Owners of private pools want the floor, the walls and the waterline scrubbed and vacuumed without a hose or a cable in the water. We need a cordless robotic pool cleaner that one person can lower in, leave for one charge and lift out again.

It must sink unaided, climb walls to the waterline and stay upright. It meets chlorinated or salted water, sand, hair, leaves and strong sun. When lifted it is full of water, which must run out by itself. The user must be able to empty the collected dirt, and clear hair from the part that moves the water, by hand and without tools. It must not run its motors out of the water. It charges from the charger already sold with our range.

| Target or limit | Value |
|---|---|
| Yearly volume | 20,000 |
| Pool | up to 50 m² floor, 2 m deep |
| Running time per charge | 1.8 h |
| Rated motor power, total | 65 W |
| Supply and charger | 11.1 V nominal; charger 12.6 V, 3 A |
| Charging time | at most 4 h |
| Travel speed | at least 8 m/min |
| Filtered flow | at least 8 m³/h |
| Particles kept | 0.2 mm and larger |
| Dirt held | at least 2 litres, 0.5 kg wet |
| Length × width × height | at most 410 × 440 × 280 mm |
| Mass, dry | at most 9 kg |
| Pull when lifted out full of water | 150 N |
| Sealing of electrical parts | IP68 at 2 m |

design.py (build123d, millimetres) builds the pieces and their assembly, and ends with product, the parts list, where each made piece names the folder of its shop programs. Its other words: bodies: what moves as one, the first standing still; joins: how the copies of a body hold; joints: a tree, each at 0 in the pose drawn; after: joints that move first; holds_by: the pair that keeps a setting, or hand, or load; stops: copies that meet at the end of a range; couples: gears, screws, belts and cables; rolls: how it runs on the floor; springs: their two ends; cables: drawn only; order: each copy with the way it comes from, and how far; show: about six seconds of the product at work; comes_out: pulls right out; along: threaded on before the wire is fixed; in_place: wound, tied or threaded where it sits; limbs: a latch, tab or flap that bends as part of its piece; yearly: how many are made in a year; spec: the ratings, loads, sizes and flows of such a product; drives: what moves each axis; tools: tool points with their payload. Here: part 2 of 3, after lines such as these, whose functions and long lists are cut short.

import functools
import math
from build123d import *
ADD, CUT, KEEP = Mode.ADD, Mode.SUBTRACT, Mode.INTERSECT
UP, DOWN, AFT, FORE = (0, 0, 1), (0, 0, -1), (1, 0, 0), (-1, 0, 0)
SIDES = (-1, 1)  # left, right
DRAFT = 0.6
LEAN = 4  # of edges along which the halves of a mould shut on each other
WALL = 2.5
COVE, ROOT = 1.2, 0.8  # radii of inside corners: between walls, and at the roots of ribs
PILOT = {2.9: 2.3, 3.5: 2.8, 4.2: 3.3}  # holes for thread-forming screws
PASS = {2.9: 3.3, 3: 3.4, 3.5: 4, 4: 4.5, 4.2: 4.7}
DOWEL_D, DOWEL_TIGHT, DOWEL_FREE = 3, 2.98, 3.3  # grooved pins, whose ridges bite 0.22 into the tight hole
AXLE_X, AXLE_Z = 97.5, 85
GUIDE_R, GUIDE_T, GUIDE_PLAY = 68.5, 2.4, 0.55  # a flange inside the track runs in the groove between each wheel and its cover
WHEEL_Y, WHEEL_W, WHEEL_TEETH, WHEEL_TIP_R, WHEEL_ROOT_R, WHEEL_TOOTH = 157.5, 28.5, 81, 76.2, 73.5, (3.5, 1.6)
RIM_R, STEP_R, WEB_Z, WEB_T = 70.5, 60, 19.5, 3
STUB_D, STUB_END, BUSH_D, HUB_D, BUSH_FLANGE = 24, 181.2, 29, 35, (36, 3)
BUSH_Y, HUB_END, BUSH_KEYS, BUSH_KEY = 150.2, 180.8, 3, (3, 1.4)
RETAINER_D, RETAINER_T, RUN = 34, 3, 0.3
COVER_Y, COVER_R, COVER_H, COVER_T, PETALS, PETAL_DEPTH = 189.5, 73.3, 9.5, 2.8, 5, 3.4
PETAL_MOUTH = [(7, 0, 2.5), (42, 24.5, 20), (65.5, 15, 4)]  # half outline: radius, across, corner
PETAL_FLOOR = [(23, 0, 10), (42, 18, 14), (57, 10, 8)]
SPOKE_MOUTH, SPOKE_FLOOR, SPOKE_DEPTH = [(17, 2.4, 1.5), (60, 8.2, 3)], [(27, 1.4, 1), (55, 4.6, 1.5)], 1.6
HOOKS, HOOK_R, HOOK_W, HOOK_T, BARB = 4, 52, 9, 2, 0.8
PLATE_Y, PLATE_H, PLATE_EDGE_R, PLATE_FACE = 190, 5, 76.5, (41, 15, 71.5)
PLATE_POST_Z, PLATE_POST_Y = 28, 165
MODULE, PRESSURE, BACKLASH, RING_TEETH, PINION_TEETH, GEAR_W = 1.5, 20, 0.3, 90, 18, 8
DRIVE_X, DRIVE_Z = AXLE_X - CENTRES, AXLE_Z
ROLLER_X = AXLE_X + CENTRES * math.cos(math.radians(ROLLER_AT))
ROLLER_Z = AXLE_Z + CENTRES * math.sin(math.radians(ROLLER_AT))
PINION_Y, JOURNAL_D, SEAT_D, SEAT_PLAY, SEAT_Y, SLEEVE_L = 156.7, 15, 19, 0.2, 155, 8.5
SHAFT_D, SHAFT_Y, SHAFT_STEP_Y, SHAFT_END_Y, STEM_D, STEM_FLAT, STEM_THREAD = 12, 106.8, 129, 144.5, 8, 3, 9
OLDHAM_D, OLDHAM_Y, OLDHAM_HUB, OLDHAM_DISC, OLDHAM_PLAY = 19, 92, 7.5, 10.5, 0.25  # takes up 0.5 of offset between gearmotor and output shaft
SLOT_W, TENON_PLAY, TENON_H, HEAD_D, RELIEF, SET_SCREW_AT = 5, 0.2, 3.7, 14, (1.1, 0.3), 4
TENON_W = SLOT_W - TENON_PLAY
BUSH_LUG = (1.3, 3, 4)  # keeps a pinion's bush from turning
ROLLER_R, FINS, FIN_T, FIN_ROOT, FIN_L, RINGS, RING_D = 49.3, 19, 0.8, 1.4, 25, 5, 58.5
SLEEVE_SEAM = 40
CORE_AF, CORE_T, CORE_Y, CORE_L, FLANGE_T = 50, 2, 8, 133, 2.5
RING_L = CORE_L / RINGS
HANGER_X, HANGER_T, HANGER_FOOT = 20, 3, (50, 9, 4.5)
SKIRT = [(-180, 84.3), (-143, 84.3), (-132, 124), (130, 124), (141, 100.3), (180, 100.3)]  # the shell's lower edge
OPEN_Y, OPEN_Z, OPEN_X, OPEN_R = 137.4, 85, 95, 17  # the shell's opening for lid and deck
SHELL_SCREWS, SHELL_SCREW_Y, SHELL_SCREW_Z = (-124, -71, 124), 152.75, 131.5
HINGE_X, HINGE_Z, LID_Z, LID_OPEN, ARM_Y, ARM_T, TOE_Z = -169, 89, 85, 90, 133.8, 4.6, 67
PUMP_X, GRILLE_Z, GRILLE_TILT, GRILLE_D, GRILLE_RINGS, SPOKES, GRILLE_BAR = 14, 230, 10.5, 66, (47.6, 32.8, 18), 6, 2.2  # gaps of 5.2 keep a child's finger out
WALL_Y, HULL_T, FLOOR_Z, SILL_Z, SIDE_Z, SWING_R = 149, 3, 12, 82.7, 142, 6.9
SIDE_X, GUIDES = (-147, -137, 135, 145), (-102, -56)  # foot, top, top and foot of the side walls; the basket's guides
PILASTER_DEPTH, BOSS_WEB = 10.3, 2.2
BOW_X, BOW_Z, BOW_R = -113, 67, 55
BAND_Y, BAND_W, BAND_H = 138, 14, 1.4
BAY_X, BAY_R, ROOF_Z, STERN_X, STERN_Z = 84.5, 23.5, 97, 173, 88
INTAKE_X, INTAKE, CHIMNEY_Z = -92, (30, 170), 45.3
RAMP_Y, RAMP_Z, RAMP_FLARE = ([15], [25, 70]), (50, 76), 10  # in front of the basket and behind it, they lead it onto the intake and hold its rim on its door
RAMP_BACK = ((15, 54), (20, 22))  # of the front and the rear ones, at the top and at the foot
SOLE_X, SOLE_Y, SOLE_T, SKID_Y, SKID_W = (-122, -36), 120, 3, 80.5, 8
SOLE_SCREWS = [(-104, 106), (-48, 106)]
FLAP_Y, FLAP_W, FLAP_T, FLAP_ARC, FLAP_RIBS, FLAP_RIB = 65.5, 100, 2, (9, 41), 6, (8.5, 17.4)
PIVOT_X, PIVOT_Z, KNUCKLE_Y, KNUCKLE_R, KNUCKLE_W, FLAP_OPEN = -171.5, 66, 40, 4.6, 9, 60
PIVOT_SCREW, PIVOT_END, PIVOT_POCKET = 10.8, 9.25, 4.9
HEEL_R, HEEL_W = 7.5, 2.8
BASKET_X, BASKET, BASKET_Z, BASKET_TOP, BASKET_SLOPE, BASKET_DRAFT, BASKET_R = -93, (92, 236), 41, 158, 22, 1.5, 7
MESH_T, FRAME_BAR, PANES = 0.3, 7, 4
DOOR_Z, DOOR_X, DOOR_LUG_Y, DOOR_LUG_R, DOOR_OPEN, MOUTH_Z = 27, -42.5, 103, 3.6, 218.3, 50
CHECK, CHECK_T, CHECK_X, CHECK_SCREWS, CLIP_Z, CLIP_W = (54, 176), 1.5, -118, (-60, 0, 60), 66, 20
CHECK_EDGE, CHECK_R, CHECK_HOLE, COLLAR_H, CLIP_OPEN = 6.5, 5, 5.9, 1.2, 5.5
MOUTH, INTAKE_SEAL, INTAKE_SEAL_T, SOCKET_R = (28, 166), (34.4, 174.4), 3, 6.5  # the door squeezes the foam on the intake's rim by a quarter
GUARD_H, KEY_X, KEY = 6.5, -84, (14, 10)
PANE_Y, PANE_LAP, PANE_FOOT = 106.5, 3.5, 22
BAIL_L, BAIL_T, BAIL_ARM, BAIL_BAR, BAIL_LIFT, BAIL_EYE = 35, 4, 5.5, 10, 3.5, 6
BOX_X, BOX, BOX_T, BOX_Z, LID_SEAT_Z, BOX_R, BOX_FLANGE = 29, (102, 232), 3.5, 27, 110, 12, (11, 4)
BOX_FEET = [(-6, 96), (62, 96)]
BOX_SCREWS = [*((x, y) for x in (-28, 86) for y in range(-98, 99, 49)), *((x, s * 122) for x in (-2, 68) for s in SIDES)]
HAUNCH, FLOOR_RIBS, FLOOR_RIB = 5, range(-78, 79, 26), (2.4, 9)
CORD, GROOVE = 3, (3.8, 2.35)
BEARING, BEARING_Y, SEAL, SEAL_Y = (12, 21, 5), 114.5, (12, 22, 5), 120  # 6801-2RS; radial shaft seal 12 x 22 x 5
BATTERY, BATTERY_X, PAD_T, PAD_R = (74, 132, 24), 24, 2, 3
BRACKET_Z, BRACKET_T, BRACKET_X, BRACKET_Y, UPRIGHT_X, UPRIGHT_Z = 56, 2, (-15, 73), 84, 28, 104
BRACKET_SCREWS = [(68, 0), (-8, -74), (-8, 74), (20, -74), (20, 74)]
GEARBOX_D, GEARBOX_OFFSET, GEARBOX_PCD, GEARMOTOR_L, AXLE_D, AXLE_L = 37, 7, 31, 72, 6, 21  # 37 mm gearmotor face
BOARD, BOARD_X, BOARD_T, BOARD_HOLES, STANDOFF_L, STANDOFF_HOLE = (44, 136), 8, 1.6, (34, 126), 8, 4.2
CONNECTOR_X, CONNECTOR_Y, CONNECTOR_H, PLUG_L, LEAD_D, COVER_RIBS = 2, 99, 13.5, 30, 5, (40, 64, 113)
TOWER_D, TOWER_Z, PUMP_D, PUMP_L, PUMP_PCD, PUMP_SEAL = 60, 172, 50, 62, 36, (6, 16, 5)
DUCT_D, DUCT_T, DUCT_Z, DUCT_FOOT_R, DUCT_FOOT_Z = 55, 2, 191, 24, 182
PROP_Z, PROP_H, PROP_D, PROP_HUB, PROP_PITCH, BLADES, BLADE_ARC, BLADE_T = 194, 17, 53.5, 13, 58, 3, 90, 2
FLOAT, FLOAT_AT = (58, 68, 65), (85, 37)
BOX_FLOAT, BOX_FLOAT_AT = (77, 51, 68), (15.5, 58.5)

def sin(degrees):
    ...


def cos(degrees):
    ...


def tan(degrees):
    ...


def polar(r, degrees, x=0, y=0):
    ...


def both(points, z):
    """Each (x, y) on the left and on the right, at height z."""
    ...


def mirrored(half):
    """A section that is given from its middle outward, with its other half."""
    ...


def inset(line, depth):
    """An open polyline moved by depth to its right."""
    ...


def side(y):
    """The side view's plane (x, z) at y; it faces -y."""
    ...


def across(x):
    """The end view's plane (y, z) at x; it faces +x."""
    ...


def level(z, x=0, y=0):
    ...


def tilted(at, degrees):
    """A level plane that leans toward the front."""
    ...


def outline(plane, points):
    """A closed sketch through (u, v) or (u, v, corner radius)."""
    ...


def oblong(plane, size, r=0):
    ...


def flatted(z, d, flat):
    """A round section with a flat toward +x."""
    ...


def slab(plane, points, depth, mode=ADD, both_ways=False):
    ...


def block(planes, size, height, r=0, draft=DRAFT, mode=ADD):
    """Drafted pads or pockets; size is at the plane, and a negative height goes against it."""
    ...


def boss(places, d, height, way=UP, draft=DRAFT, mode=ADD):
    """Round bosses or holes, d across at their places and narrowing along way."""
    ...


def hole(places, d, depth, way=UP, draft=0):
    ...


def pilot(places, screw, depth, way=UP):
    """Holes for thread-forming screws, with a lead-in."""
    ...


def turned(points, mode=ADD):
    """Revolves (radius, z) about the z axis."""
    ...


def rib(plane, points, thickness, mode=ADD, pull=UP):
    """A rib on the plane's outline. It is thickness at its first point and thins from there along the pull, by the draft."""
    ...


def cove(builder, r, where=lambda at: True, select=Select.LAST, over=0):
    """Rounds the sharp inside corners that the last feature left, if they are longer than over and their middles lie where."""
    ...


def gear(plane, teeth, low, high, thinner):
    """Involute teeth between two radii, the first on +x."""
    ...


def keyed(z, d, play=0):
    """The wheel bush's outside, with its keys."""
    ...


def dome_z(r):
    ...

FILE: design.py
def dome(depth):
    """The cover's outside, or its inside depth below."""
    r = COVER_R - depth * 0.85
    with BuildPart() as body:
        with BuildSketch(Plane.XZ):
            with BuildLine():
                top, shoulder = (0, COVER_H - depth), (COVER_R - 4.3 - depth * 0.2, dome_z(COVER_R - 4.3) - depth)
                face = TangentArc(top, shoulder, tangent=(1, 0))
                edge = TangentArc(shoulder, (r - 0.15, 1.8 - depth * 0.3), tangent=face % 1)
                Polyline(edge @ 1, (r, -depth), (0, -depth), top)
            make_face()
        revolve(axis=Axis.Z)
    return body.part


def dents(mouth, floor, depth, turn, grow=0):
    """Five recesses in the dome; grow gives the swelling behind them."""
    r0, r1 = floor[0][0], floor[-1][0]
    slope = math.degrees(math.atan2(dome_z(r1) - dome_z(r0), r1 - r0))
    chord = tilted((0, 0, dome_z(r0) - r0 * tan(slope)), slope)
    wires = []
    for half, z in ((floor, -depth - grow), (mouth, 0.7 - grow * 0.5)):
        points = [*half, *((u, -v, r) for u, v, r in reversed(half) if v)]
        wires.append(outline(chord.offset(z), points).outer_wire())
    dent = Solid.make_loft(wires, ruled=True)
    return [Rot(0, 0, turn + 360 * k / PETALS) * dent for k in range(PETALS)]


def make_wheel_cover():
    catch, seat = (WHEEL_Y + z - COVER_Y for z in (WEB_Z - 0.1, WEB_Z + WEB_T))
    with BuildPart() as behind:
        swell = [[(u + du, v + dv * bool(v), r + 1) for (u, v, r), du, dv in zip(half, grow, (0, 1.3, 1.3))] for half, grow in ((PETAL_MOUTH, (1, 0, 0.5)), (PETAL_FLOOR, (-1.5, 0, 1.2)))]
        add(dents(*swell, PETAL_DEPTH, 0, COVER_T - 0.3))
        hook = [(HOOK_R + BARB + 0.4, COVER_H), (HOOK_R - HOOK_T - 0.3, COVER_H), (HOOK_R - HOOK_T, catch - 4), (HOOK_R - 0.8, catch - 4), (HOOK_R + BARB, catch - 1.1), (HOOK_R + BARB, catch - 0.45),
                (HOOK_R, catch + 0.1), (HOOK_R + 0.1, -0.5), (HOOK_R + BARB + 0.2, -0.5)]  # the barb's back slopes, so about 100 N prise the cover off
        for k in range(HOOKS):
            rib(Plane.XZ.rotated((0, 0, 360 * k / HOOKS)), hook, HOOK_W + 0.4)
        step = STEP_R + WEB_T
        foot = [(step - 8, COVER_H - 3), (step - 6.5, seat), (step, seat), (step + 0.2, seat - 3), (step + 2.5, seat - 3), (step + 4.5, COVER_H - 3)]
        for k in range(2 * HOOKS):  # they stand on the wheel's web, and centre the cover on its step
            rib(Plane.XZ.rotated((0, 0, 180 * (k + 0.5) / HOOKS)), foot, 1.7)
    with BuildPart() as cover:
        add(dome(0))
        add(dome(COVER_T) - behind.part, mode=CUT)
        add(behind.part.split(Plane.XY, Keep.BOTTOM))
        add(dents(PETAL_MOUTH, PETAL_FLOOR, PETAL_DEPTH, 0), mode=CUT)
        add(dents(SPOKE_MOUTH, SPOKE_FLOOR, SPOKE_DEPTH - 0.3, 180 / PETALS), mode=CUT)
        hole([(0, 0, COVER_H + 1)], 5, 1.4, DOWN, 30)
    return cover.part


def waist(z, end, middle, half):
    with BuildSketch(level(z)) as sketch:
        with BuildLine():
            for s in SIDES:
                ThreePointArc((s * end, -half), (s * middle, 0), (s * end, half))
                Line((-end, s * half), (end, s * half))
        make_face()
    return sketch.sketch.face()


def make_side_plate():
    tip, middle = AXLE_X - math.sqrt(PLATE_EDGE_R ** 2 - COVER_R ** 2), AXLE_X - PLATE_EDGE_R
    with BuildPart() as plate:
        loft([waist(0, tip, middle, COVER_R), waist(1.6, tip - 0.3, middle - 0.1, COVER_R - 0.1)], ruled=True)
        loft([waist(1.6, tip - 0.3, middle - 0.1, COVER_R - 0.1), waist(PLATE_H, *PLATE_FACE)], ruled=True)
        block(level(-1), (2 * tip - 8, 160), 8, draft=0, mode=KEEP)
        loft([waist(0, tip - 21, middle - 3, COVER_R - 2.4), waist(PLATE_H - WALL, PLATE_FACE[0] - 2, PLATE_FACE[1] - 1.5, PLATE_FACE[2] - 1.4)], ruled=True, mode=CUT)
        cove(plate, COVE, over=60)
        posts, foot, rail = [(0, s * PLATE_POST_Z) for s in SIDES], PLATE_POST_Y - PLATE_Y, GUIDE_R - 1.4
        boss([(*p, PLATE_H - 1) for p in posts], 9.4, PLATE_H - 1 - foot, DOWN)
        rib(Plane.YZ, [(-rail, PLATE_H - 1), (0.2 - rail, -4), (-PLATE_POST_Z - 6, foot), (PLATE_POST_Z + 6, foot), (rail - 0.2, -4), (rail, PLATE_H - 1)], 1.9)
        for s in SIDES:  # rails behind the guide of the track's straight runs
            rib(side(s * rail), [(-33.5, PLATE_H - 1.5), (-32, -6), (32, -6), (33.5, PLATE_H - 1.5)], 2)
        cove(plate, ROOT, lambda at: abs(at.Z - PLATE_H + WALL) < 0.01, Select.ALL)
        pilot([(*p, foot) for p in posts], 4.2, PLATE_H - WALL - foot)
    return plate.part


# ---------------------------------------------------------------- chassis

CRADLE_X = PIVOT_X - DOWEL_D / 2 - 0.2
# When a flap is open its heels lie flat on ledges, so a push on it loads the pins across their slots and not against the screws
HEEL = [polar(HEEL_R, FLAP_OPEN + more, PIVOT_X, PIVOT_Z) for more in (0, 12)]


def bow(depth, degrees):
    """A point on the chassis's round front, depth inside it and so far below level."""
    return polar(BOW_R - depth, 180 + degrees, BOW_X, BOW_Z)


def bowed(plane, depth, before, after):
    """A sketch that runs through before, round the bow and through after."""
    with BuildSketch(plane) as sketch:
        with BuildLine():
            ThreePointArc(bow(depth, 3), bow(depth, 45), bow(depth, 90))
            Polyline(bow(depth, 90), *after, *before, bow(depth, 3))
        make_face()
    return sketch.sketch.face()


@functools.cache
def tub(depth):
    """The room in the chassis, up to depth from its outer faces."""
    x, floor, r = BOW_X - BOW_R + depth, FLOOR_Z + depth, BAY_R + depth
    with BuildPart() as body:
        bay = BAY_X - depth
        corner = (bay + 0.5, ROOF_Z + depth)
        extrude(bowed(Plane.XZ, depth, [(200, 200), (-200, 200), (-200, SILL_Z), (x - 1.5, SILL_Z), (x - 0.6, 76)], [(bay - 0.5, floor), corner, (200, ROOF_Z + depth)]), 160, both=True)
        fillet(body.edges().filter_by(Axis.Y).sort_by_distance((corner[0], 0, corner[1]))[0], r)
        slab(across(-210), mirrored([(inner_y(z) + HULL_T - depth, z) for z in (FLOOR_Z, 200)]), 420, KEEP)
    return body.part


def inner_y(z):
    """The inner face of the chassis's side."""
    return WALL_Y - HULL_T + 0.4 - (SIDE_Z - z) * tan(DRAFT)


def knuckles():
    """y of each flap knuckle, and the way to its screw."""
    return [(s * FLAP_Y + k * KNUCKLE_Y, -k) for s in SIDES for k in SIDES]


def pilaster_hollow(x, more):
    """From the side: it reaches down to the bow, the floor or the roof of the rollers' bay."""
    feet = [(u, ROOF_Z + WALL if x > BAY_X else BOW_Z - math.sqrt((BOW_R - WALL) ** 2 - min(u - BOW_X, 0) ** 2)) for u in (x - 7.8 - more, x + 7.8 + more)]
    return [(u, z - more, 1.5) for u, z in feet] + [(u, SIDE_Z - 2.4 + more, 1.5) for u, _ in reversed(feet)]


@functools.cache
def drain_openings():
    z0, z1 = bow(0, FLAP_ARC[1] - 4)[1], bow(0, FLAP_ARC[0] + 4)[1]
    with BuildPart() as openings:
        windows = [Plane((BOW_X - BOW_R - 2, s * FLAP_Y + k * (FLAP_W / 4 - 1), (z0 + z1) / 2), (0, 1, 0), AFT) for s in SIDES for k in SIDES]
        block(windows, (FLAP_W / 2 - 5.5, z1 - z0), 19, 2)
        block([Plane((CRADLE_X - 1, y, PIVOT_Z + 1), (0, 1, 0), AFT) for y, _ in knuckles()], (KNUCKLE_W + 1, 14), PIVOT_X + PIVOT_POCKET - CRADLE_X + 1, 1)
        block([Plane((PIVOT_X + PIVOT_POCKET - 0.2, y, PIVOT_Z + 3.9), (0, 1, 0), AFT) for y, _ in knuckles()], (HEEL_W + 0.8, 7.8), HEEL_R - PIVOT_POCKET + 0.5, draft=0)
        block([Plane((CRADLE_X - 1, y, PIVOT_Z), (0, 1, 0), AFT) for y, _ in knuckles()], (2 * PIVOT_END + 0.5, DOWEL_FREE + 0.1), DOWEL_D + 1.4)
        screws = [(CRADLE_X - 1, y + way * PIVOT_SCREW, PIVOT_Z) for y, way in knuckles()]
        boss(screws, 3.9, DOWEL_D + 1.4, AFT, 0)  # the thread starts behind the pin's slot
        boss(screws, PILOT[2.9], 13, AFT, 0)
    return openings.part


def make_chassis():
    x0, roof = BOW_X - BOW_R, ROOF_Z + HULL_T
    with BuildPart() as chassis:
        edge = list(zip(SIDE_X, (SKIRT[0][1] - 0.3, SIDE_Z, SIDE_Z, roof)))
        top = [(STERN_X + 1, STERN_Z), (STERN_X + 1, roof), *reversed(edge)]
        cheek = [(108, FLOOR_Z), (149, 28), (155, 40), (157, STERN_Z)]
        extrude(bowed(Plane.XZ, 0, [*top, (x0 - 4.5, SKIRT[0][1] - 0.3), (x0 - 4.4, SILL_Z - 2), (x0 - 0.6, 76)], cheek), WALL_Y, both=True)
        block(level(roof + 50, STERN_X - 200), (401.2, 2 * WALL_Y + 4.4), -150, 22, mode=KEEP)
        for s in SIDES:  # raised bands at the ends of the bow, which run on as rims behind the wheels
            before = [(x0 + 1.6, 76), (x0 + 1, SKIRT[0][1] - 0.3), (x0 - 5.5, SKIRT[0][1] - 0.3), (x0 - 5.4, SILL_Z - 2), (x0 - 0.6 - BAND_H, 76)]
            with BuildSketch(side(s * BAND_Y)):
                with BuildLine():
                    for d in (-BAND_H, 1.6):
                        ThreePointArc(bow(d, 3), bow(d, 45), bow(d, 90))
                    Polyline(bow(-BAND_H, 90), (BAY_X - 4, FLOOR_Z - BAND_H), (BAY_X - 3, FLOOR_Z + 1.6), bow(1.6, 90))
                    Polyline(bow(1.6, 3), *before, bow(-BAND_H, 3))
                make_face()
            extrude(amount=BAND_W, dir=(0, s, 0))
        add(tub(HULL_T), mode=CUT)
        cove(chassis, HULL_T / 2, lambda at: at.X > x0 + 1 and abs(at.Y) < WALL_Y - 2)
        slab(across(-180), mirrored([(WALL_Y - HULL_T - 1, SILL_Z), (WALL_Y - HULL_T - 1, 90)]), 30, CUT)
        hole([(HINGE_X, -OPEN_Y - 0.3, HINGE_Z)], 2 * SWING_R, 2 * OPEN_Y + 0.6, (0, 1, 0))
        with BuildPart(mode=CUT):  # the rollers' bay
            block(level(0, STERN_X - 201.4), (400, 2 * WALL_Y - 4.2), ROOF_Z, 19.5)
            slab(Plane.XZ, [(BAY_X - 0.65, -1), (BAY_X + 0.5, ROOF_Z, BAY_R), (200, ROOF_Z), (200, -1)], 160, KEEP, True)
        cove(chassis, HULL_T / 2, lambda at: at.X > BAY_X - 1 and at.Z > FLOOR_Z + 1)

        # Inside
        with BuildPart():  # guides, seats and ramps of the basket
            for s in SIDES:
                for x in GUIDES:
                    y = BASKET[1] / 2 + 0.8
                    rib(across(x), [(s * 100, FLOOR_Z + 2), (s * (WALL_Y - 2), FLOOR_Z + 2), (s * (WALL_Y - 2), 75), (s * (y + 8), 75), (s * (y + 0.5), 60), (s * y, DOOR_Z), (s * 101, DOOR_Z)], 2.8)
                for places, k, (top, foot) in zip(RAMP_Y, SIDES, RAMP_BACK):
                    x = BASKET_X + k * (BASKET[0] / 2 + 0.2)
                    for y in places:
                        rib(side(s * y), [(x + k * u, z) for u, z in ((0, FLOOR_Z + 1), (0.4, RAMP_Z[0]), (RAMP_FLARE, RAMP_Z[1]), (top, RAMP_Z[1]), (foot, FLOOR_Z + 1))], 3)
            add(tub(1), mode=KEEP)
        cove(chassis, ROOT)
        for s in SIDES:
            out = (0, s, 0)
            with BuildPart():  # a bead inside the shell and ledges under its edge close the hull, so that the pump draws through the basket
                inner = inset(edge, 2.2)
                slab(side(s * WALL_Y), [*edge, (SIDE_X[3] - 2.3, roof), *inner[2:0:-1], (SIDE_X[0] + 2.3, edge[0][1])], 3, both_ways=True)
                slab(across(-180), [(s * (WALL_Y - 1), 70), (s * (WALL_Y + 2.05), 70), (s * (WALL_Y + 0.55), 150), (s * (WALL_Y - 1), 150)], 360, KEEP)
            for x1, x2, z in ((x0 + 0.5, SIDE_X[0] + 5, edge[0][1]), (SIDE_X[3] - 5, STERN_X - 17, roof)):
                block(Plane(((x1 + x2) / 2, s * (WALL_Y - 1), z - 1.25), (1, 0, 0), out), (x2 - x1, 2.5), 3.6, draft=0)
            axles = [(k * AXLE_X, s * WALL_Y, AXLE_Z) for k in SIDES]
            boss(axles, BUSH_FLANGE[0], BUSH_Y - WALL_Y - 0.2, out)
            boss(axles, STUB_D, STUB_END - WALL_Y, out)
            cove(chassis, ROOT)
            ends = [(x, s * STUB_END, z) for x, _, z in axles]
            hole(ends, STUB_D - 5.6, STUB_END - WALL_Y, (0, -s, 0), DRAFT)
            boss(axles, 9.4, STUB_END - WALL_Y, out)
            pilot(ends, 4.2, STUB_END - WALL_Y - 1, (0, -s, 0))
            seats = [(DRIVE_X, DRIVE_Z), (ROLLER_X, ROLLER_Z)]
            boss([(x, s * WALL_Y, z) for x, z in seats], SEAT_D + 6, SEAT_Y - WALL_Y, out)
            cove(chassis, ROOT)
            hole([(x, s * SEAT_Y, z) for x, z in seats], SEAT_D, 10.5, (0, -s, 0))
            block([Plane((x + SEAT_D / 2, s * SEAT_Y, z), (1, 0, 0), out) for x, z in seats], (2 * BUSH_LUG[0] + 0.3, BUSH_LUG[1] + 0.2), -BUSH_LUG[2] - 0.5, mode=CUT)
            posts = [(0, s * WALL_Y, AXLE_Z + k * PLATE_POST_Z) for k in SIDES]
            boss(posts, 10, PLATE_POST_Y - WALL_Y, out)
            cove(chassis, COVE)
            hole([(x, s * PLATE_POST_Y, z) for x, _, z in posts], PASS[4.2], 21, (0, -s, 0))
        floor = FLOOR_Z + HULL_T
        block(level(floor, INTAKE_X), (INTAKE[0] + 5, INTAKE[1] + 5), CHIMNEY_Z - floor, 6.5)
        cove(chassis, COVE)
        block(level(FLOOR_Z, INTAKE_X), INTAKE, CHIMNEY_Z, 4, mode=CUT)
        boss([(0, 0, FLOOR_Z)], 12, BAND_H, DOWN, 45)  # gate pad
        boss(both(SOLE_SCREWS, floor), 7.5, 10.5)
        pilot(both(SOLE_SCREWS, FLOOR_Z), 3.5, 11.2)
        boss(both(BOX_FEET, floor), 14.5, 2.5)
        hole(both(BOX_FEET, floor + 2.5), 11, 2.5, DOWN, 7)
        hole(both(BOX_FEET, FLOOR_Z), PASS[4.2], HULL_T)
        boss([(ROLLER_X + k * HANGER_X, 0, roof) for k in SIDES], 7.6, 9)
        pilot([(ROLLER_X + k * HANGER_X, 0, ROOF_Z) for k in SIDES], 3.5, 10)

        # Drain windows, and the cradles of the flaps
        block([Plane((x0 + 1, y, PIVOT_Z), (0, 1, 0), FORE) for y, _ in knuckles()], (21, 7), x0 + 1 - CRADLE_X, 1.5)
        boss([(x0 + 1, y + way * PIVOT_SCREW, PIVOT_Z) for y, way in knuckles()], 6.4, x0 + 1 - CRADLE_X, FORE)
        block([level(PIVOT_Z + 4, x0 + HULL_T + 0.4, y + way * PIVOT_SCREW) for y, way in knuckles()], (2.6, 7), -17, draft=0.5)  # pads behind the screws
        with BuildPart():  # and behind the heels
            block([level(PIVOT_Z + 10, x0 + HULL_T - 0.2, y) for y, _ in knuckles()], (6.8, HEEL_W + 4.4), -26, draft=-DRAFT)
            add(tub(1), mode=KEEP)
        add(drain_openings(), mode=CUT)

        # Pilasters
        pilasters = [(s, x) for s in SIDES for x in SHELL_SCREWS]  # hollow, with the bosses for the shell
        with BuildPart():
            for s, x in pilasters:
                z = roof - 0.3 if x > BAY_X else FLOOR_Z + 2.8
                more = (SIDE_Z - z) * tan(DRAFT)
                block(level(z, x, s * (WALL_Y - 5.4)), (19 + 2 * more, 14.4 + 2 * more), SIDE_Z - z, 3.2 + more)
            add(tub(1), mode=KEEP)
        cove(chassis, COVE)
        with BuildPart(mode=CUT):
            for s, x in pilasters:
                loft([outline(side(s * y), pilaster_hollow(x, more)) for y, more in ((WALL_Y, 0), (WALL_Y - PILASTER_DEPTH, -0.14))], ruled=True)
        cove(chassis, COVE, lambda at: abs(at.Y) < WALL_Y - PILASTER_DEPTH + 0.1)
        back = WALL_Y - PILASTER_DEPTH - 0.5
        with BuildPart():  # crossed webs take the lifting load from each boss into the walls of its pilaster
            for s, x in pilasters:
                at, out = (x, s * back, SHELL_SCREW_Z), (0, s, 0)
                boss([at], 7.7, WALL_Y + 1 - back, out)
                block(Plane(at, AFT, out), (17, BOSS_WEB), WALL_Y - back - 0.3)
                web = [(s * back, SIDE_Z - 1.5), (s * (WALL_Y - 0.3), SIDE_Z - 1.5), (s * (WALL_Y - 0.3), SHELL_SCREW_Z - 6), (s * back, SHELL_SCREW_Z - 26)]
                rib(across(x), web, BOSS_WEB, pull=out)
        for s in SIDES:
            pilot([(x, s * (WALL_Y + 1), SHELL_SCREW_Z) for x in SHELL_SCREWS], 3.5, 10.9, (0, -s, 0))
    return chassis.part


def arc_band(plane, inner, outer, start, end, outer_end=None, lead=0):
    """A strip along the bow between two heights over it and two angles; its outer face starts lead later."""
    outer_end = outer if outer_end is None else outer_end
    with BuildSketch(plane) as sketch:
        with BuildLine():
            ThreePointArc(*(bow(-inner, a) for a in (start, (start + end) / 2, end)))
            ThreePointArc(bow(-outer, start + lead), bow(-(outer + outer_end) / 2, (start + lead + end) / 2), bow(-outer_end, end))
            Line(bow(-inner, start), bow(-outer, start + lead))
            Line(bow(-inner, end), bow(-outer_end, end))
        make_face()
    return sketch.sketch.face()


def make_flap():
    with BuildPart() as flap:
        extrude(arc_band(Plane.XZ, 0.05, FLAP_T, *FLAP_ARC), FLAP_W / 2, both=True)
        extrude(arc_band(Plane.XZ, 1, FLAP_T + 0.5, FLAP_ARC[0], FLAP_ARC[0] + 9.5, FLAP_T), FLAP_W / 2, both=True)
        for k in range(FLAP_RIBS):
            y = (k - (FLAP_RIBS - 1) / 2) * FLAP_RIB[1]
            extrude(arc_band(side(y), 1, FLAP_T + 2, FLAP_ARC[0] + 9, FLAP_ARC[1], FLAP_T + 0.7), FLAP_RIB[0] / 2, both=True)
        for y in (-KNUCKLE_Y, KNUCKLE_Y):
            extrude(arc_band(side(y), 0.3, FLAP_T + 1, 3, FLAP_ARC[0] + 1), KNUCKLE_W / 2 - 0.8, both=True)
            half = [(-PIVOT_END, 0), (-PIVOT_END, 1.5), (-KNUCKLE_W / 2, 1.5), (0.15 - KNUCKLE_W / 2, KNUCKLE_R - 1), (1.6 - KNUCKLE_W / 2, KNUCKLE_R)]
            section = [(y + u, PIVOT_Z + v) for u, v in half + [(-u, v) for u, v in reversed(half)]]
            revolve(outline(across(PIVOT_X), section), Axis((PIVOT_X, 0, PIVOT_Z), (0, 1, 0)))
            slab(side(y), [*HEEL, (PIVOT_X - 3, PIVOT_Z + 3), (PIVOT_X, PIVOT_Z)], HEEL_W / 2, both_ways=True)
            block(Plane((PIVOT_X + KNUCKLE_R, y, PIVOT_Z), (0, 1, 0), FORE), (4.6, 4.6), 6.6, 1, 2, CUT)  # cored from behind
    return flap.part


def make_sole():
    with BuildPart() as sole:
        block(level(FLOOR_Z, sum(SOLE_X) / 2), (SOLE_X[1] - SOLE_X[0], 2 * SOLE_Y), -SOLE_T, 3)
        for y in (-SKID_Y, 0, SKID_Y):
            loft([arc_band(side(y + k * SKID_W / 2), 0.1, 1.5 if abs(k) == 1 else 2.6, 49 + 2 * abs(k), 91, 3 if abs(k) == 1 else 4.3, 4) for k in (-1, -0.45, 0.45, 1)], ruled=True)
        block(level(FLOOR_Z - 1, INTAKE_X), (INTAKE[0] + 6, INTAKE[1] + 6), -3, 7, 5)  # suction lip
        block(level(FLOOR_Z, INTAKE_X), INTAKE, -7, 4, -3, CUT)
        hole(both(SOLE_SCREWS, FLOOR_Z), PASS[3.5], 4, DOWN)
    return sole.part


# ---------------------------------------------------------------- hubs, pinions and rollers

def octagon(z, flats):
    return outline(level(z), [polar(flats / 2 / cos(22.5), 22.5 + 45 * k) for k in range(8)])


def make_wheel_bush():
    flange, length = BUSH_FLANGE[1], HUB_END - BUSH_Y
    with BuildPart() as bush:
        boss([(0, 0, 0)], BUSH_FLANGE[0], flange, draft=0)
        loft([keyed(flange, BUSH_D, 0.28), keyed(length, BUSH_D, 0.28 - (length - flange) * tan(DRAFT))], ruled=True)
        hole([(0, 0, 0)], STUB_D + RUN, length, draft=DRAFT)
        hole([(0, 0, 0)], STUB_D + 1.6, 0.8, draft=40)
    return bush.part


def make_retainer():
    with BuildPart() as retainer:
        turned([(PASS[4.2] / 2, 0), (STUB_D / 2 - 5, 0), (STUB_D / 2 - 4.8, -2), (STUB_D / 2 - 3.4, -2), (STUB_D / 2 - 3, 0), (RETAINER_D / 2, 0),
                (RETAINER_D / 2 - 0.1, RETAINER_T - 0.6), (RETAINER_D / 2 - 0.7, RETAINER_T), (PASS[4.2] / 2, RETAINER_T)])
    return retainer.part


def make_pinion_bush():
    bore, out, flange = (JOURNAL_D + RUN) / 2, (SEAT_D - SEAT_PLAY) / 2, PINION_Y - RUN - SEAT_Y
    with BuildPart() as bush:
        turned([(bore - (SLEEVE_L + 1) * tan(DRAFT), -SLEEVE_L), (out - 0.4, -SLEEVE_L), (out, 1 - SLEEVE_L), (out, 0), (out + 2, 0), (out + 2, flange), (bore + 0.5, flange), (bore, flange - 0.5)])
        block(level(0, out + BUSH_LUG[0] / 2 - 0.25), (BUSH_LUG[0] + 0.5, BUSH_LUG[1]), -BUSH_LUG[2])
    return bush.part


def make_pinion():
    tip, floor = SHAFT_STEP_Y + RUN - PINION_Y, SHAFT_END_Y - PINION_Y
    with BuildPart() as pinion:
        extrude(gear(Plane.XY, PINION_TEETH, MODULE * (PINION_TEETH / 2 - 1.25), MODULE * (PINION_TEETH / 2 + 1), BACKLASH / 2), GEAR_W, dir=UP)
        boss([(0, 0, 0)], JOURNAL_D, -tip, DOWN)
        chamfer(pinion.faces().sort_by(Axis.Z)[0].edges(), 0.6)
        loft([flatted(tip, STEM_D + 0.4, STEM_FLAT + 0.2), flatted(floor, STEM_D + 0.08, STEM_FLAT + 0.04)], ruled=True, mode=CUT)
        hole([(0, 0, floor)], PASS[4], 3)
        hole([(0, 0, GEAR_W)], 9.2, GEAR_W - floor - 3, DOWN, DRAFT)
        hole([(0, 0, GEAR_W)], 18, GEAR_W - 3, DOWN, DRAFT)
    return pinion.part


def tenon_flats(z, height, turn=0):
    """Cuts a round end down to a tenon along x, or so far round from it."""
    with Locations(Rot(0, 0, turn)):
        with Locations(*[(0, s * (TENON_W + OLDHAM_D) / 2, z + height / 2) for s in SIDES]):
            Box(2 * OLDHAM_D, OLDHAM_D, height, mode=CUT)


def make_output_shaft():
    """It goes in from inside the box, until its head meets the bearing's inner ring."""
    head, step, end = (y - SHAFT_Y for y in (BEARING_Y, SHAFT_STEP_Y, SHAFT_END_Y))
    r, stem = SHAFT_D / 2, STEM_D / 2
    with BuildPart() as shaft:
        turned([(0, 0), (HEAD_D / 2 - 0.5, 0), (HEAD_D / 2, 0.5), (HEAD_D / 2, head), (r - RELIEF[1], head), (r - RELIEF[1], head + RELIEF[0]), (r, head + RELIEF[0]),
                (r, step - 1.5), (r - 0.7, step), (stem, step), (stem, end - 0.5), (stem - 0.5, end), (0, end)])
        tenon_flats(0, TENON_H)  # fits the slot of a 19 mm Oldham disc
        hole([(0, 0, end)], 4, STEM_THREAD, DOWN)
        hole([(0, 0, end)], 3.3, STEM_THREAD + 2, DOWN)
        block(level(step + RUN, STEM_FLAT + 2), (4, 10), end, draft=0, mode=CUT)
    return shaft.part


def make_roller_core():
    with BuildPart() as core:
        extrude(octagon(0, CORE_AF), CORE_L)
        extrude(octagon(0, CORE_AF - 2 * CORE_T), CORE_L, mode=CUT)
    return core.part


def make_brush_ring():
    less = FIN_L * tan(DRAFT)
    with BuildPart() as ring:
        boss([(0, 0, 0)], RING_D, RING_L - 0.05)
        fin = Solid.make_loft([outline(level(z), [(RING_D / 2 - 1.5, -root), (tip, -half), (tip, half), (RING_D / 2 - 1.5, root)]).outer_wire()
                               for z, root, half, tip in ((0, FIN_ROOT / 2 + less, FIN_T / 2 + less, ROLLER_R), (FIN_L, FIN_ROOT / 2, FIN_T / 2, ROLLER_R - less))], ruled=True)
        add([Rot(0, 0, (360 - SLEEVE_SEAM) * (k / (FINS - 1) - 0.5)) * fin for k in range(FINS)])
        loft([octagon(0, CORE_AF + 0.1 + 2 * RING_L * tan(DRAFT)), octagon(RING_L, CORE_AF + 0.1)], ruled=True, mode=CUT)
    return ring.part


def make_roller_hub():
    plug, floor, end = CORE_AF - 2 * CORE_T + 0.08, SHAFT_STEP_Y - CORE_Y - CORE_L, SHAFT_END_Y - CORE_Y - CORE_L
    with BuildPart() as hub:
        boss([(0, 0, 0)], RING_D - 2, FLANGE_T, draft=0)
        loft([octagon(0, plug), octagon(-13, plug - 0.27)], ruled=True)
        loft([octagon(0, plug - 5), octagon(-13, plug - 4.7)], ruled=True, mode=CUT)
        boss([(0, 0, 0)], JOURNAL_D + 5.6, 2.5 - floor, DOWN)
        cove(hub, COVE, lambda at: at.Z > -1 and at.length < plug / 2 - 1, Select.ALL)
        hole([(0, 0, FLANGE_T)], JOURNAL_D + RUN, FLANGE_T - floor, DOWN, DRAFT)
        cove(hub, 0.5)
        loft([flatted(floor, STEM_D + 0.32, STEM_FLAT + 0.16), flatted(end, STEM_D, STEM_FLAT)], ruled=True)
        pilot([(0, 0, end)], 3.5, end - floor, DOWN)
        hole([(*polar(15.5, 90 * k + 45), 0) for k in range(4)], 7.4, FLANGE_T, draft=-DRAFT)  # the core floods and drains through these
    return hub.part


def make_hanger():
    """Carries the inner ends of both rollers, and is screwed up from below between them. Its origin is on their axis."""
    top = ROOF_Z - ROLLER_Z
    with BuildPart() as hanger:
        half, (length, width, thick) = HANGER_X - 4, HANGER_FOOT
        slab(Plane.XZ, [(-half, top), (-11, -11, 10), (11, -11, 10), (half, top)], HANGER_T / 2, both_ways=True)
        slab(Plane.YZ, [(-width / 2, top), *mirrored([(0, top - thick), (width / 2, top - thick + 0.05)]), (width / 2, top)], length / 2, both_ways=True)
        reach = 2 * CORE_Y + CORE_L - SHAFT_STEP_Y - RUN
        for s in SIDES:
            boss([(0, 0, 0)], JOURNAL_D, reach, (0, s, 0))
            hole([(0, s * reach, 0)], STEM_D + 1.8, reach - HANGER_T / 2, (0, -s, 0), DRAFT)
        hole([(k * HANGER_X, 0, top) for k in SIDES], PASS[3.5], thick, DOWN)
    return hanger.part


# ---------------------------------------------------------------- filter basket

BASKET_LID = tilted((BASKET_X, 0, BASKET_TOP), BASKET_SLOPE)

BAIL_Y = (PANE_Y - PANE_LAP + FRAME_BAR / 2) * 2 / PANES
BAIL_HALF = BAIL_Y - 2.1


@functools.cache
def basket_body(depth):
    with BuildPart() as body:
        block(level(BASKET_Z, BASKET_X), (BASKET[0] - 2 * depth, BASKET[1] - 2 * depth), 150, BASKET_R - depth, BASKET_DRAFT)
        split(bisect_by=BASKET_LID.offset(-depth), keep=Keep.BOTTOM)
    return body.part


def basket_wall(nx, ny):
    """The outer face of the wall on that side: u along it, v up from the rim. Both ends' planes face -y."""
    at = (BASKET_X + nx * BASKET[0] / 2, ny * BASKET[1] / 2, BASKET_Z)
    return Plane(at, (abs(ny), nx, 0), (nx * cos(BASKET_DRAFT), -abs(ny) * cos(BASKET_DRAFT), (abs(nx) - ny) * sin(BASKET_DRAFT)))


def pane(name):
    """The outline of a mesh panel on its wall."""
    if name == "top":
        return [(-38, -PANE_Y), (38, -PANE_Y), (38, PANE_Y), (-38, PANE_Y)]
    half, reach = (34.5, (34.5, -34.5)) if name == "end" else (PANE_Y, (42 if name == "rear" else -44,) * 2)
    tops = [BASKET_TOP - BASKET_Z - 6 + x * tan(BASKET_SLOPE) for x in reach]
    return [(-half, PANE_FOOT), (half, PANE_FOOT), (half, tops[0]), (-half, tops[1])]


def pane_places():
    """Each mesh panel's name and plane; it lies on the inside of its wall, so the flow presses it onto the frame."""
    walls = [("top", BASKET_LID), ("front", basket_wall(-1, 0)), ("rear", basket_wall(1, 0)), ("end", basket_wall(0, -1))]
    depth = WALL * cos(BASKET_DRAFT)
    return [(n, p.offset(-MESH_T - (WALL if n == "top" else depth))) for n, p in walls] + [("end", basket_wall(0, 1).offset(depth))]


def windows(name):
    """The openings in front of a mesh panel, between the frame's bars."""
    (u0, v0), (u1, _), (_, high1), (_, high0) = inset([pane(name)[-1], *pane(name), pane(name)[0]], -PANE_LAP)[1:-1]
    columns, rows = {"top": (2, PANES), "end": (1, 2), "front": (PANES, 1), "rear": (PANES, 2)}[name]
    du, dv = (u1 - u0 + FRAME_BAR) / columns, (min(high0, high1) - v0 + FRAME_BAR) / rows
    out = []
    for i in range(columns):
        for j in range(rows):
            a, b, c = u0 + i * du, u0 + (i + 1) * du - FRAME_BAR, v0 + j * dv
            tops = (high1, high0) if j == rows - 1 else (c + dv - FRAME_BAR,) * 2
            out.append([(a, c, 2), (b, c, 2), (b, tops[0], 2), (a, tops[1], 2)])
    return out


@functools.cache
def window_plugs():
    """For each panel, the steel that forms its windows."""
    plugs = []
    for (name, plane), way in zip(pane_places(), (UP, FORE, AFT, (0, -1, 0), (0, 1, 0))):
        face = plane if way[1] > 0 else plane.offset(MESH_T)
        plugs.append([Solid.extrude(outline(face, w), Vector(way) * 6) for w in windows(name)])
    return plugs


def make_mesh(name):
    with BuildPart() as mesh:
        slab(Plane.XY, pane(name), MESH_T)
    return mesh.part


def make_top_mesh():
    return make_mesh("top")


def make_front_mesh():
    return make_mesh("front")


def make_rear_mesh():
    return make_mesh("rear")


def make_end_mesh():
    return make_mesh("end")


def lug(y, root, thickness):
    """A hinge lug of the basket or its door, from the wall points root round the pin."""
    with BuildPart() as one:
        with BuildSketch(side(y)):
            with Locations((DOOR_X, BASKET_Z)):
                Circle(DOOR_LUG_R)
            add(outline(Plane.XY, root))
        extrude(amount=thickness, both=True)
        half = [(thickness / 2 - abs(v) * tan(DRAFT), BASKET_Z + v) for v in (-15, 0, 15)]
        slab(across(DOOR_X), [(y + u, v) for u, v in mirrored(half)], 10, KEEP, True)
    return one.part


def make_basket():
    front, rear = BASKET_X - BASKET[0] / 2, BASKET_X + BASKET[0] / 2
    with BuildPart() as basket:
        add(basket_body(0))
        add(basket_body(WALL), mode=CUT)
        add([plug for plugs in window_plugs() for plug in plugs], mode=CUT)
        slab(Plane.XZ, [(front + 1, CLIP_Z - 7), (front - 3, CLIP_Z - 1.2), (front - 3, CLIP_Z - 0.1), (front + 1, CLIP_Z - 0.1)], CLIP_W / 4, both_ways=True)
        pivot = BASKET_LID.offset(BAIL_LIFT).origin
        for s in SIDES:
            add(lug(s * DOOR_LUG_Y, [(rear - 1, BASKET_Z), (DOOR_X, BASKET_Z), (DOOR_X + 2.6, BASKET_Z + 2.4), (rear - 1, BASKET_Z + 11)], 4))
            hole([(DOOR_X, s * (DOOR_LUG_Y - 3), BASKET_Z)], DOWEL_FREE, 6, (0, s, 0))
            ear = [BASKET_LID.from_local_coords((u, 0, v)) for u, v in ((-9, -0.5), (9, -0.5), (4.5, BAIL_LIFT + 3.8), (-2.5, BAIL_LIFT + 3.8))]
            rib(side(s * BAIL_Y), [(p.X, p.Z) for p in ear], 3.6)
            hole([(pivot.X, s * (BAIL_Y - 3), pivot.Z)], DOWEL_FREE, 6, (0, s, 0))
            guard = [(front + 3, CLIP_Z + 48), (front + 1, BASKET_Z + 1), (front - GUARD_H, CLIP_Z - 10), (front - GUARD_H, CLIP_Z + 14)]
            rib(side(s * BAIL_Y), guard, 2.2, pull=FORE)  # keeps the door's clip off the shell's cross bar
            wall = BASKET[1] / 2 - 1
            block(level(BASKET_Z, KEY_X, s * (wall + (KEY[1] + 1) / 2)), (KEY[0], KEY[1] + 1), WALL)  # the wrong way round, this key lands on a guide of the chassis
            for k in SIDES:
                gusset = [(s * wall, BASKET_Z + 1), (s * (wall + KEY[1] + 0.6), BASKET_Z + 1), (s * wall, BASKET_Z + 13.5)]
                rib(across(KEY_X + k * (KEY[0] / 2 - 2)), gusset, 1.8)
    return basket.part


def make_bail():
    half, inner = BAIL_HALF, BAIL_HALF - BAIL_ARM
    with BuildPart() as bail:
        slab(Plane.XY, [(0, -half), (BAIL_L, -half, 9), (BAIL_L, half, 9), (0, half), (0, inner), (BAIL_L - BAIL_BAR, inner, 4), (BAIL_L - BAIL_BAR, -inner, 4), (0, -inner)], BAIL_T / 2, both_ways=True)
        for height in (BAIL_LIFT, -BAIL_LIFT):  # the rib that it lies on, either way round
            block(level(0, BAIL_L - 4), (2.2, 2 * half - 20), height, 0.8, 2)
        for s in SIDES:
            boss([(0, s * half, 0)], 2 * BAIL_LIFT - 0.4, BAIL_EYE, (0, -s, 0), 0)
            hole([(0, s * half, 0)], DOWEL_TIGHT, BAIL_EYE, (0, -s, 0))
    return bail.part


def make_door():
    """It swings right round, until its edge lies along the basket's rear wall."""
    front, rear, floor = BASKET_X - BASKET[0] / 2, BASKET_X + BASKET[0] / 2, DOOR_Z + WALL
    screws = [(CHECK_X, y, MOUTH_Z) for y in CHECK_SCREWS]
    with BuildPart() as door:
        block(level(BASKET_Z, BASKET_X), BASKET, DOOR_Z - BASKET_Z, BASKET_R, BASKET_DRAFT)
        block(level(BASKET_Z, BASKET_X), (BASKET[0] - 2 * WALL, BASKET[1] - 2 * WALL), floor - BASKET_Z, BASKET_R - WALL, BASKET_DRAFT, CUT)
        block(level(floor, INTAKE_X), (INTAKE[0] + 11, INTAKE[1] + 11), MOUTH_Z - floor, 9)
        block(level(DOOR_Z, INTAKE_X), (INTAKE[0] + 6, INTAKE[1] + 6), MOUTH_Z - WALL - DOOR_Z, SOCKET_R, mode=CUT)
        block(level(DOOR_Z, INTAKE_X), (INTAKE[0] + 8, INTAKE[1] + 8), 1.6, 7.5, 40, CUT)
        block(level(MOUTH_Z - 3, INTAKE_X), MOUTH, 4, 4, 0, CUT)
        boss(screws, 8.6, MOUTH_Z - floor, DOWN, -DRAFT)
        boss(screws, CHECK_HOLE - 0.1, COLLAR_H)  # the washers seat on these, with the flap squeezed a fifth
        pilot([(x, y, z + COLLAR_H) for x, y, z in screws], 2.9, MOUTH_Z - floor, DOWN)
        clip = [(front + 1.5, BASKET_Z - 7), (front + 1.5, BASKET_Z), (front - 1.1, BASKET_Z), (front - 1.4, CLIP_Z + 4), (front - 3.8, CLIP_Z + 10),
                (front - 5.6, CLIP_Z + 9.4), (front - 3.8, CLIP_Z + 3.6), (front - 4.1, BASKET_Z)]
        rib(Plane.XZ, clip, CLIP_W)
        block(Plane((front + 0.5, 0, CLIP_Z - 3.75), (0, 1, 0), FORE), (CLIP_W / 2 + 1, 7.5), 5, draft=0, mode=CUT)
        for s in SIDES:
            for y in (DOOR_LUG_Y - 4.3, DOOR_LUG_Y + 4.3):
                add(lug(s * y, [(rear - 1, BASKET_Z - 11), (DOOR_X + 2.6, BASKET_Z - 2.4), (DOOR_X, BASKET_Z), (rear - 1, BASKET_Z)], 4))
            hole([(DOOR_X, s * (DOOR_LUG_Y - 8), BASKET_Z)], DOWEL_TIGHT, 16, (0, s, 0))
    return door.part


def make_intake_seal():
    with BuildPart() as seal:
        block(Plane.XY, INTAKE_SEAL, INTAKE_SEAL_T, SOCKET_R, 0)
        block(Plane.XY, MOUTH, INTAKE_SEAL_T, 4, 0, CUT)
    return seal.part


def make_check_flap():
    with BuildPart() as flap:
        block(level(0, CHECK[0] / 2 - CHECK_EDGE), CHECK, CHECK_T, CHECK_R, 0)
        hole([(0, y, 0) for y in CHECK_SCREWS], CHECK_HOLE, CHECK_T)
    return flap.part


# ---------------------------------------------------------------- sealed motor box and pump

COVER_Z = LID_SEAT_Z + BOX_T
BEARING_SEAT = BEARING[1] - 0.06
PUMP_Z = TOWER_Z - BOX_T
PUMP_SEALS_Z = [TOWER_Z + 1.5, TOWER_Z + 2 + PUMP_SEAL[2]]
PUMP_SCREWS = [polar(PUMP_PCD / 2, 90 * k, PUMP_X) for k in range(4)]
DUCT_SCREWS = [polar(DUCT_FOOT_R, 45 + 90 * k, PUMP_X) for k in range(4)]
GEARBOX_HOLES = [polar(GEARBOX_PCD / 2, a, GEARBOX_OFFSET) for a in (30, 150, 210, 330)]
STANDOFFS = [(BOARD_X + i * BOARD_HOLES[0] / 2, j * BOARD_HOLES[1] / 2) for i in SIDES for j in SIDES]
BOARD_Z = BRACKET_Z + STANDOFF_L


def round_box(more):
    """The box's outline at its rim, grown by more: size and corner radius."""
    return dict(size=(BOX[0] + 2 * more, BOX[1] + 2 * more), r=BOX_R + more)


def make_motor_box(stock=0):
    """stock is left on the diameters of the seats, which are bored after moulding."""
    rim, floor, end = level(LID_SEAT_Z, BOX_X), BOX_Z + BOX_T, BOX[1] / 2
    with BuildPart() as box:
        block(rim, height=BOX_Z - LID_SEAT_Z, draft=1, **round_box(0))
        fillet(box.faces().sort_by(Axis.Z)[0].edges(), 1.5 * BOX_T)
        block(rim, height=-BOX_FLANGE[1], **round_box(BOX_FLANGE[0]))
        block(rim.offset(-BOX_FLANGE[1]), height=-HAUNCH - 1, draft=45, **round_box(HAUNCH))  # backs the gasket's groove
        for x, y in BOX_SCREWS:  # gussets from the screws' bosses to the wall
            way = Vector(0, y) if abs(y) > end else Vector(x - BOX_X, 0)
            gusset = [(0, 0), (-0.2, -11.5), (-7, -20), (-7, 0)]
            rib(Plane((x, y, LID_SEAT_Z - 1), way, way.cross(Vector(UP))), gusset, 2.6)
        cove(box, ROOT, lambda at: at.Z < LID_SEAT_Z - BOX_FLANGE[1] - HAUNCH, Select.ALL, 8)
        block([level(floor, BOX_X, y) for y in FLOOR_RIBS], (BOX[0] - 4, FLOOR_RIB[0]), -FLOOR_RIB[1] - BOX_T)  # against the water's pressure
        cove(box, ROOT, lambda at: abs(at.X - BOX_X) < 1)
        for s in SIDES:
            boss([(DRIVE_X, s * (end - 2), DRIVE_Z)], SEAL[1] + 6.6, SEAL_Y + SEAL[2] + 1 - end + 2, (0, s, 0))
            cove(box, ROOT)
        block(rim, height=floor - LID_SEAT_Z, draft=1, mode=CUT, **round_box(-BOX_T))
        cove(box, BOX_T / 2)
        with BuildPart(mode=CUT):  # for a 3 mm cord
            block(rim, height=-GROOVE[1], draft=3, **round_box(GROOVE[0] / 2))
            block(rim, height=-GROOVE[1], draft=-3, mode=CUT, **round_box(-GROOVE[0] / 2))
        for s in SIDES:
            mouth = SEAL_Y + SEAL[2] + 1
            for d, depth, draft in ((SEAL[1] + 1.2, 0.8, 37), (SEAL[1] - stock, mouth - SEAL_Y, 0), (BEARING_SEAT - stock, mouth - BEARING_Y, 0), (BEARING[1] - 3, 16, 0)):
                hole([(DRIVE_X, s * mouth, DRIVE_Z)], d, depth, (0, -s, 0), draft)
            block(level(floor, BATTERY_X, s * (BATTERY[1] / 2 + 1.3)), (40, 2.2), 14)
            cove(box, ROOT)
            for x0, x1 in ((BOX_X - BOX[0] / 2 + 3, BATTERY_X - BATTERY[0] / 2 - 0.3), (BATTERY_X + BATTERY[0] / 2 + 0.3, BOX_X + BOX[0] / 2 - 3)):
                block(level(floor, (x0 + x1) / 2, s * 45), (x1 - x0, 2.2), 8)
        boss([(*p, LID_SEAT_Z - 1) for p in BOX_SCREWS], 7.6, 12, DOWN)
        pilot([(*p, LID_SEAT_Z) for p in BOX_SCREWS], 3.5, 11, DOWN)
        boss(both(BOX_FEET, BOX_Z), 10.2, BOX_Z - FLOOR_Z - HULL_T, DOWN)
        cove(box, COVE)
        pilot(both(BOX_FEET, FLOOR_Z + HULL_T), 4.2, BOX_Z - FLOOR_Z - HULL_T)
        posts = [(*p, BRACKET_Z) for p in BRACKET_SCREWS]
        boss(posts, 7.4, BRACKET_Z - floor, DOWN, -DRAFT)
        cove(box, ROOT)
        pilot(posts, 3.5, BRACKET_Z - floor - 1, DOWN)
    return box.part


def make_battery_pad():
    """The bracket squeezes it by a quarter, and so holds the pack down."""
    with BuildPart() as pad:
        block(Plane.XY, BATTERY[:2], PAD_T, PAD_R, 0)
    return pad.part


def make_gasket():
    with BuildPart() as gasket:
        path = oblong(Plane.XY, BOX, BOX_R).outer_wire()
        with BuildSketch(Plane((BOX[0] / 2, 0, 0), z_dir=(0, 1, 0))):
            Circle(CORD / 2)
        sweep(path=path)
    return gasket.part


def make_box_cover():
    seat, mouth = level(LID_SEAT_Z, BOX_X), PUMP_SEALS_Z[1] + PUMP_SEAL[2] + 0.8
    with BuildPart() as cover:
        block(seat, height=BOX_T, **round_box(BOX_FLANGE[0]))
        block(seat, height=-3, draft=6, **round_box(-BOX_T - 0.2))  # spigot
        block(seat, height=-3, draft=-3, mode=CUT, **round_box(-BOX_T - 2.4))
        block([level(COVER_Z, BOX_X, s * y) for s in SIDES for y in COVER_RIBS], (BOX[0] - 6, 2.4), 6, draft=2)
        cove(cover, ROOT)
        boss([(PUMP_X, 0, COVER_Z)], TOWER_D, TOWER_Z - COVER_Z)
        cove(cover, BOX_T / 2)
        hole([(PUMP_X, 0, LID_SEAT_Z)], TOWER_D - 2 * BOX_T, PUMP_Z - LID_SEAT_Z, draft=DRAFT)
        cove(cover, ROOT)
        boss([(PUMP_X, 0, TOWER_Z)], PUMP_SEAL[1] + 6, mouth - TOWER_Z)
        cove(cover, ROOT)
        for d, depth, draft in ((PUMP_SEAL[1] + 1, 0.7, 35), (PUMP_SEAL[1], mouth - PUMP_SEALS_Z[0], 0), (PUMP_SEAL[0] + 2, 20, 0)):  # shaft seals 6 x 16 x 5
            hole([(PUMP_X, 0, mouth)], d, depth, DOWN, draft)
        hole([(PUMP_X, 0, PUMP_Z)], 15.2, 1.8)
        hole([(*p, TOWER_Z) for p in PUMP_SCREWS], 4.2, BOX_T, DOWN)
        hole([(*p, TOWER_Z) for p in PUMP_SCREWS], 7.5, 1.2, DOWN)  # O-rings 4 x 1.5
        boss([(*p, TOWER_Z) for p in DUCT_SCREWS], 6.6, DUCT_FOOT_Z - TOWER_Z)
        pilot([(*p, DUCT_FOOT_Z) for p in DUCT_SCREWS], 2.9, DUCT_FOOT_Z - TOWER_Z, DOWN)
        hole([(*p, LID_SEAT_Z) for p in BOX_SCREWS], PASS[3.5], BOX_T)
        hole(both([(CONNECTOR_X, CONNECTOR_Y)], LID_SEAT_Z), 12.2, BOX_T, draft=DRAFT)  # M12 connectors
    return cover.part


def make_motor_bracket():
    t, (x0, x1) = BRACKET_T, BRACKET_X
    with BuildPart() as bracket:
        slab(across(UPRIGHT_X), [(-BRACKET_Y - t, UPRIGHT_Z - BRACKET_Z), (-BRACKET_Y - t, 0, 2 * t), (BRACKET_Y + t, 0, 2 * t), (BRACKET_Y + t, UPRIGHT_Z - BRACKET_Z),
                                 (BRACKET_Y, UPRIGHT_Z - BRACKET_Z), (BRACKET_Y, t, t), (-BRACKET_Y, t, t), (-BRACKET_Y, UPRIGHT_Z - BRACKET_Z)], x1 - UPRIGHT_X)
        fillet(bracket.edges().filter_by(Axis.Y).group_by(Axis.Z)[-1], 3)
        slab(Plane.XY, [(UPRIGHT_X, -BRACKET_Y + 4), (UPRIGHT_X, BRACKET_Y - 4), (x0, BRACKET_Y - 4, 3), (x0, -BRACKET_Y + 4, 3)], t)
        hole([(*p, 0) for p in BRACKET_SCREWS], PASS[3.5], t)
        hole([(*p, 0) for p in STANDOFFS], STANDOFF_HOLE, t)
        z = DRIVE_Z - BRACKET_Z
        hole([(DRIVE_X, -100, z)], 12.2, 200, (0, 1, 0))
        hole([(DRIVE_X + u, -100, z + v) for u, v in GEARBOX_HOLES], PASS[3], 200, (0, 1, 0))
    return bracket.part


def make_board():
    with BuildPart() as board:
        block(Plane.XY, BOARD, BOARD_T, draft=0)
        hole([(x - BOARD_X, y, 0) for x, y in STANDOFFS], 3.2, BOARD_T)
    return board.part


def duct_inlets():
    """The openings between the duct's four legs."""
    with BuildPart() as inlets:
        block([Plane((*polar(37, 90 * k), DUCT_FOOT_Z - GRILLE_Z), (*polar(1, 90 * k + 45), 0), UP) for k in range(4)], (40, 40), DUCT_Z - DUCT_FOOT_Z, draft=2)
    return inlets.part


def make_duct():
    foot = DUCT_FOOT_Z - GRILLE_Z
    with BuildPart() as duct:
        boss([(0, 0, foot)], DUCT_D + 2 * DUCT_T, 55, draft=-1)
        hole([(0, 0, foot)], DUCT_D, 55, draft=-1)
        split(bisect_by=tilted((0, 0, 0), GRILLE_TILT).offset(-3.3), keep=Keep.BOTTOM)
        add(duct_inlets(), mode=CUT)
        for k in range(4):
            block(Plane((*polar(DUCT_FOOT_R + 0.3, 90 * k + 45), foot), (*polar(1, 90 * k + 45), 0), UP), (8, 9), WALL, draft=3)
        hole([(x - PUMP_X, y, foot) for x, y in DUCT_SCREWS], PASS[2.9], WALL)
    return duct.part


def blade(k, r0, r1, low, high, more=0):
    """A right-handed helical band between two radii, from low to high about the blade's middle."""
    sections = []
    for i in range(7):
        a = (BLADE_ARC + 2 * more) * (i / 6 - 0.5)
        z = PROP_H / 2 + PROP_PITCH * a / 360
        sections.append(Wire.make_polygon([(*polar(r, a + 360 * k / BLADES), z + dz) for r, dz in ((r0, low), (r1, low), (r1, high), (r0, high))]))
    return Solid.make_loft(sections)


def under_blades(r):
    """The room under each blade, which ends on a leaning face just past the blade's upper edge."""
    end = BLADE_ARC / 2 + 6
    face = Plane((0, 0, PROP_H / 2 + PROP_PITCH * end / 360), z_dir=(*polar(1, end + 90), tan(LEAN)))
    under = blade(0, 1, r, -25, 0, 24).split(face, Keep.BOTTOM)
    return [Rot(0, 0, 360 * k / BLADES) * under for k in range(BLADES)]


def make_propeller():
    with BuildPart() as propeller:
        boss([(0, 0, 0)], PROP_HUB + 0.1, PROP_H, draft=-1)  # under the blades the hub's draft runs the other way
        add(Compound(under_blades(PROP_HUB)), mode=KEEP)
        boss([(0, 0, 0)], PROP_HUB, PROP_H, draft=1)
        add([blade(k, PROP_HUB / 2 - 1, PROP_D / 2, -BLADE_T / 2, BLADE_T / 2) for k in range(BLADES)])
        loft([flatted(0, PUMP_SEAL[0] + 0.32, 2.66), flatted(PROP_H - 3, PUMP_SEAL[0] + 0.04, 2.52)], ruled=True, mode=CUT)
        hole([(0, 0, 0)], 4.2, PROP_H)
    return propeller.part


def float_grooves():
    """They straddle the ribs of the box's cover."""
    return [[(y - BOX_FLOAT_AT[1] + u, v) for u, v in mirrored([(1.6, 6.6), (1.6 + 6.6 * tan(LEAN), 0)])] for y in COVER_RIBS[:2]]


def make_float():
    with BuildPart() as float_:
        block(Plane.XY, FLOAT[:2], -FLOAT[2], 6, 2)
        fillet(float_.faces().sort_by(Axis.Z)[0].edges(), 3)
    return float_.part


def make_box_float():
    with BuildPart() as float_:
        block(Plane.XY, BOX_FLOAT[:2], BOX_FLOAT[2], 6, 1.5)
        fillet(float_.faces().sort_by(Axis.Z)[-1].edges(), 3)
        for groove in float_grooves():
            slab(Plane.YZ, groove, BOX_FLOAT[0], CUT, True)
    return float_.part


# ---------------------------------------------------------------- bought parts

def make_screw(d, length, tapping=True, head=None):
    """Pan head, or one of that diameter and height; the shank points to -z."""
    head, high = head or ((1.9 * d, 0.83 * d) if tapping else {3: (5.6, 2.4), 4: (8, 3.1)}[d])
    tip = [(0.1 * d, -length), (d / 2, 0.8 * d - length)] if tapping else [(0.39 * d, -length), (d / 2, 0.12 * d - length)]
    with BuildPart() as screw:
        turned([(0, -length), *tip, (d / 2, 0), (head / 2, 0), (head / 2, 0.55 * high), (0.32 * head, high), (0, high)])
        with BuildSketch(level(high)):
            Rectangle(0.5 * head, 0.12 * head)
            Rectangle(0.12 * head, 0.5 * head)
        extrude(amount=-0.5 * high, mode=CUT)
    return screw.part


def make_ring(bore, outside, width):
    with BuildPart() as ring:
        boss([(0, 0, 0)], outside, width, draft=0)
        hole([(0, 0, 0)], bore, width)
    return ring.part


def make_lip_seal(bore, outside, width):
    r, out = bore / 2, outside / 2
    with BuildPart() as seal:
        turned([(r + 0.6, 0), (out, 0), (out, width), (out - 1.2, width), (out - 1.2, 1.2), (r + 1.6, 1.2), (r + 1.6, width - 0.8), (r + 0.5, width - 0.8), (r - 0.2, width - 1.8), (r + 0.5, 1.5), (r - 0.1, 0.4)])
    return seal.part


def make_o_ring(bore, cord):
    with BuildPart() as ring:
        Torus((bore + cord) / 2, cord / 2)
    return ring.part


def make_dowel(d, length):
    with BuildPart() as pin:
        boss([(0, 0, 0)], d, length, draft=0)
        chamfer(pin.edges().filter_by(GeomType.CIRCLE), 0.3)
    return pin.part


def make_set_screw():
    with BuildPart() as screw:
        turned([(0, -6), (1.15, -6), (1.5, -5.64), (1.5, 0), (0, 0)])
        with BuildSketch():
            RegularPolygon(0.75, 6, major_radius=False)
        extrude(amount=-1.5, mode=CUT)
    return screw.part


def make_nut(d, flats, high, collar=0):
    with BuildPart() as nut:
        with BuildSketch():
            RegularPolygon(flats / 2, 6, major_radius=False)
        extrude(amount=high)
        if collar:
            boss([(0, 0, high)], flats - 0.4, collar, draft=15)
        hole([(0, 0, 0)], d, high + collar)
    return nut.part


def make_standoff():
    with BuildPart() as standoff:
        boss([(0, 0, 0)], STANDOFF_HOLE, STANDOFF_L, draft=0)
        hole([(0, 0, 0)], 3, STANDOFF_L)
    return standoff.part
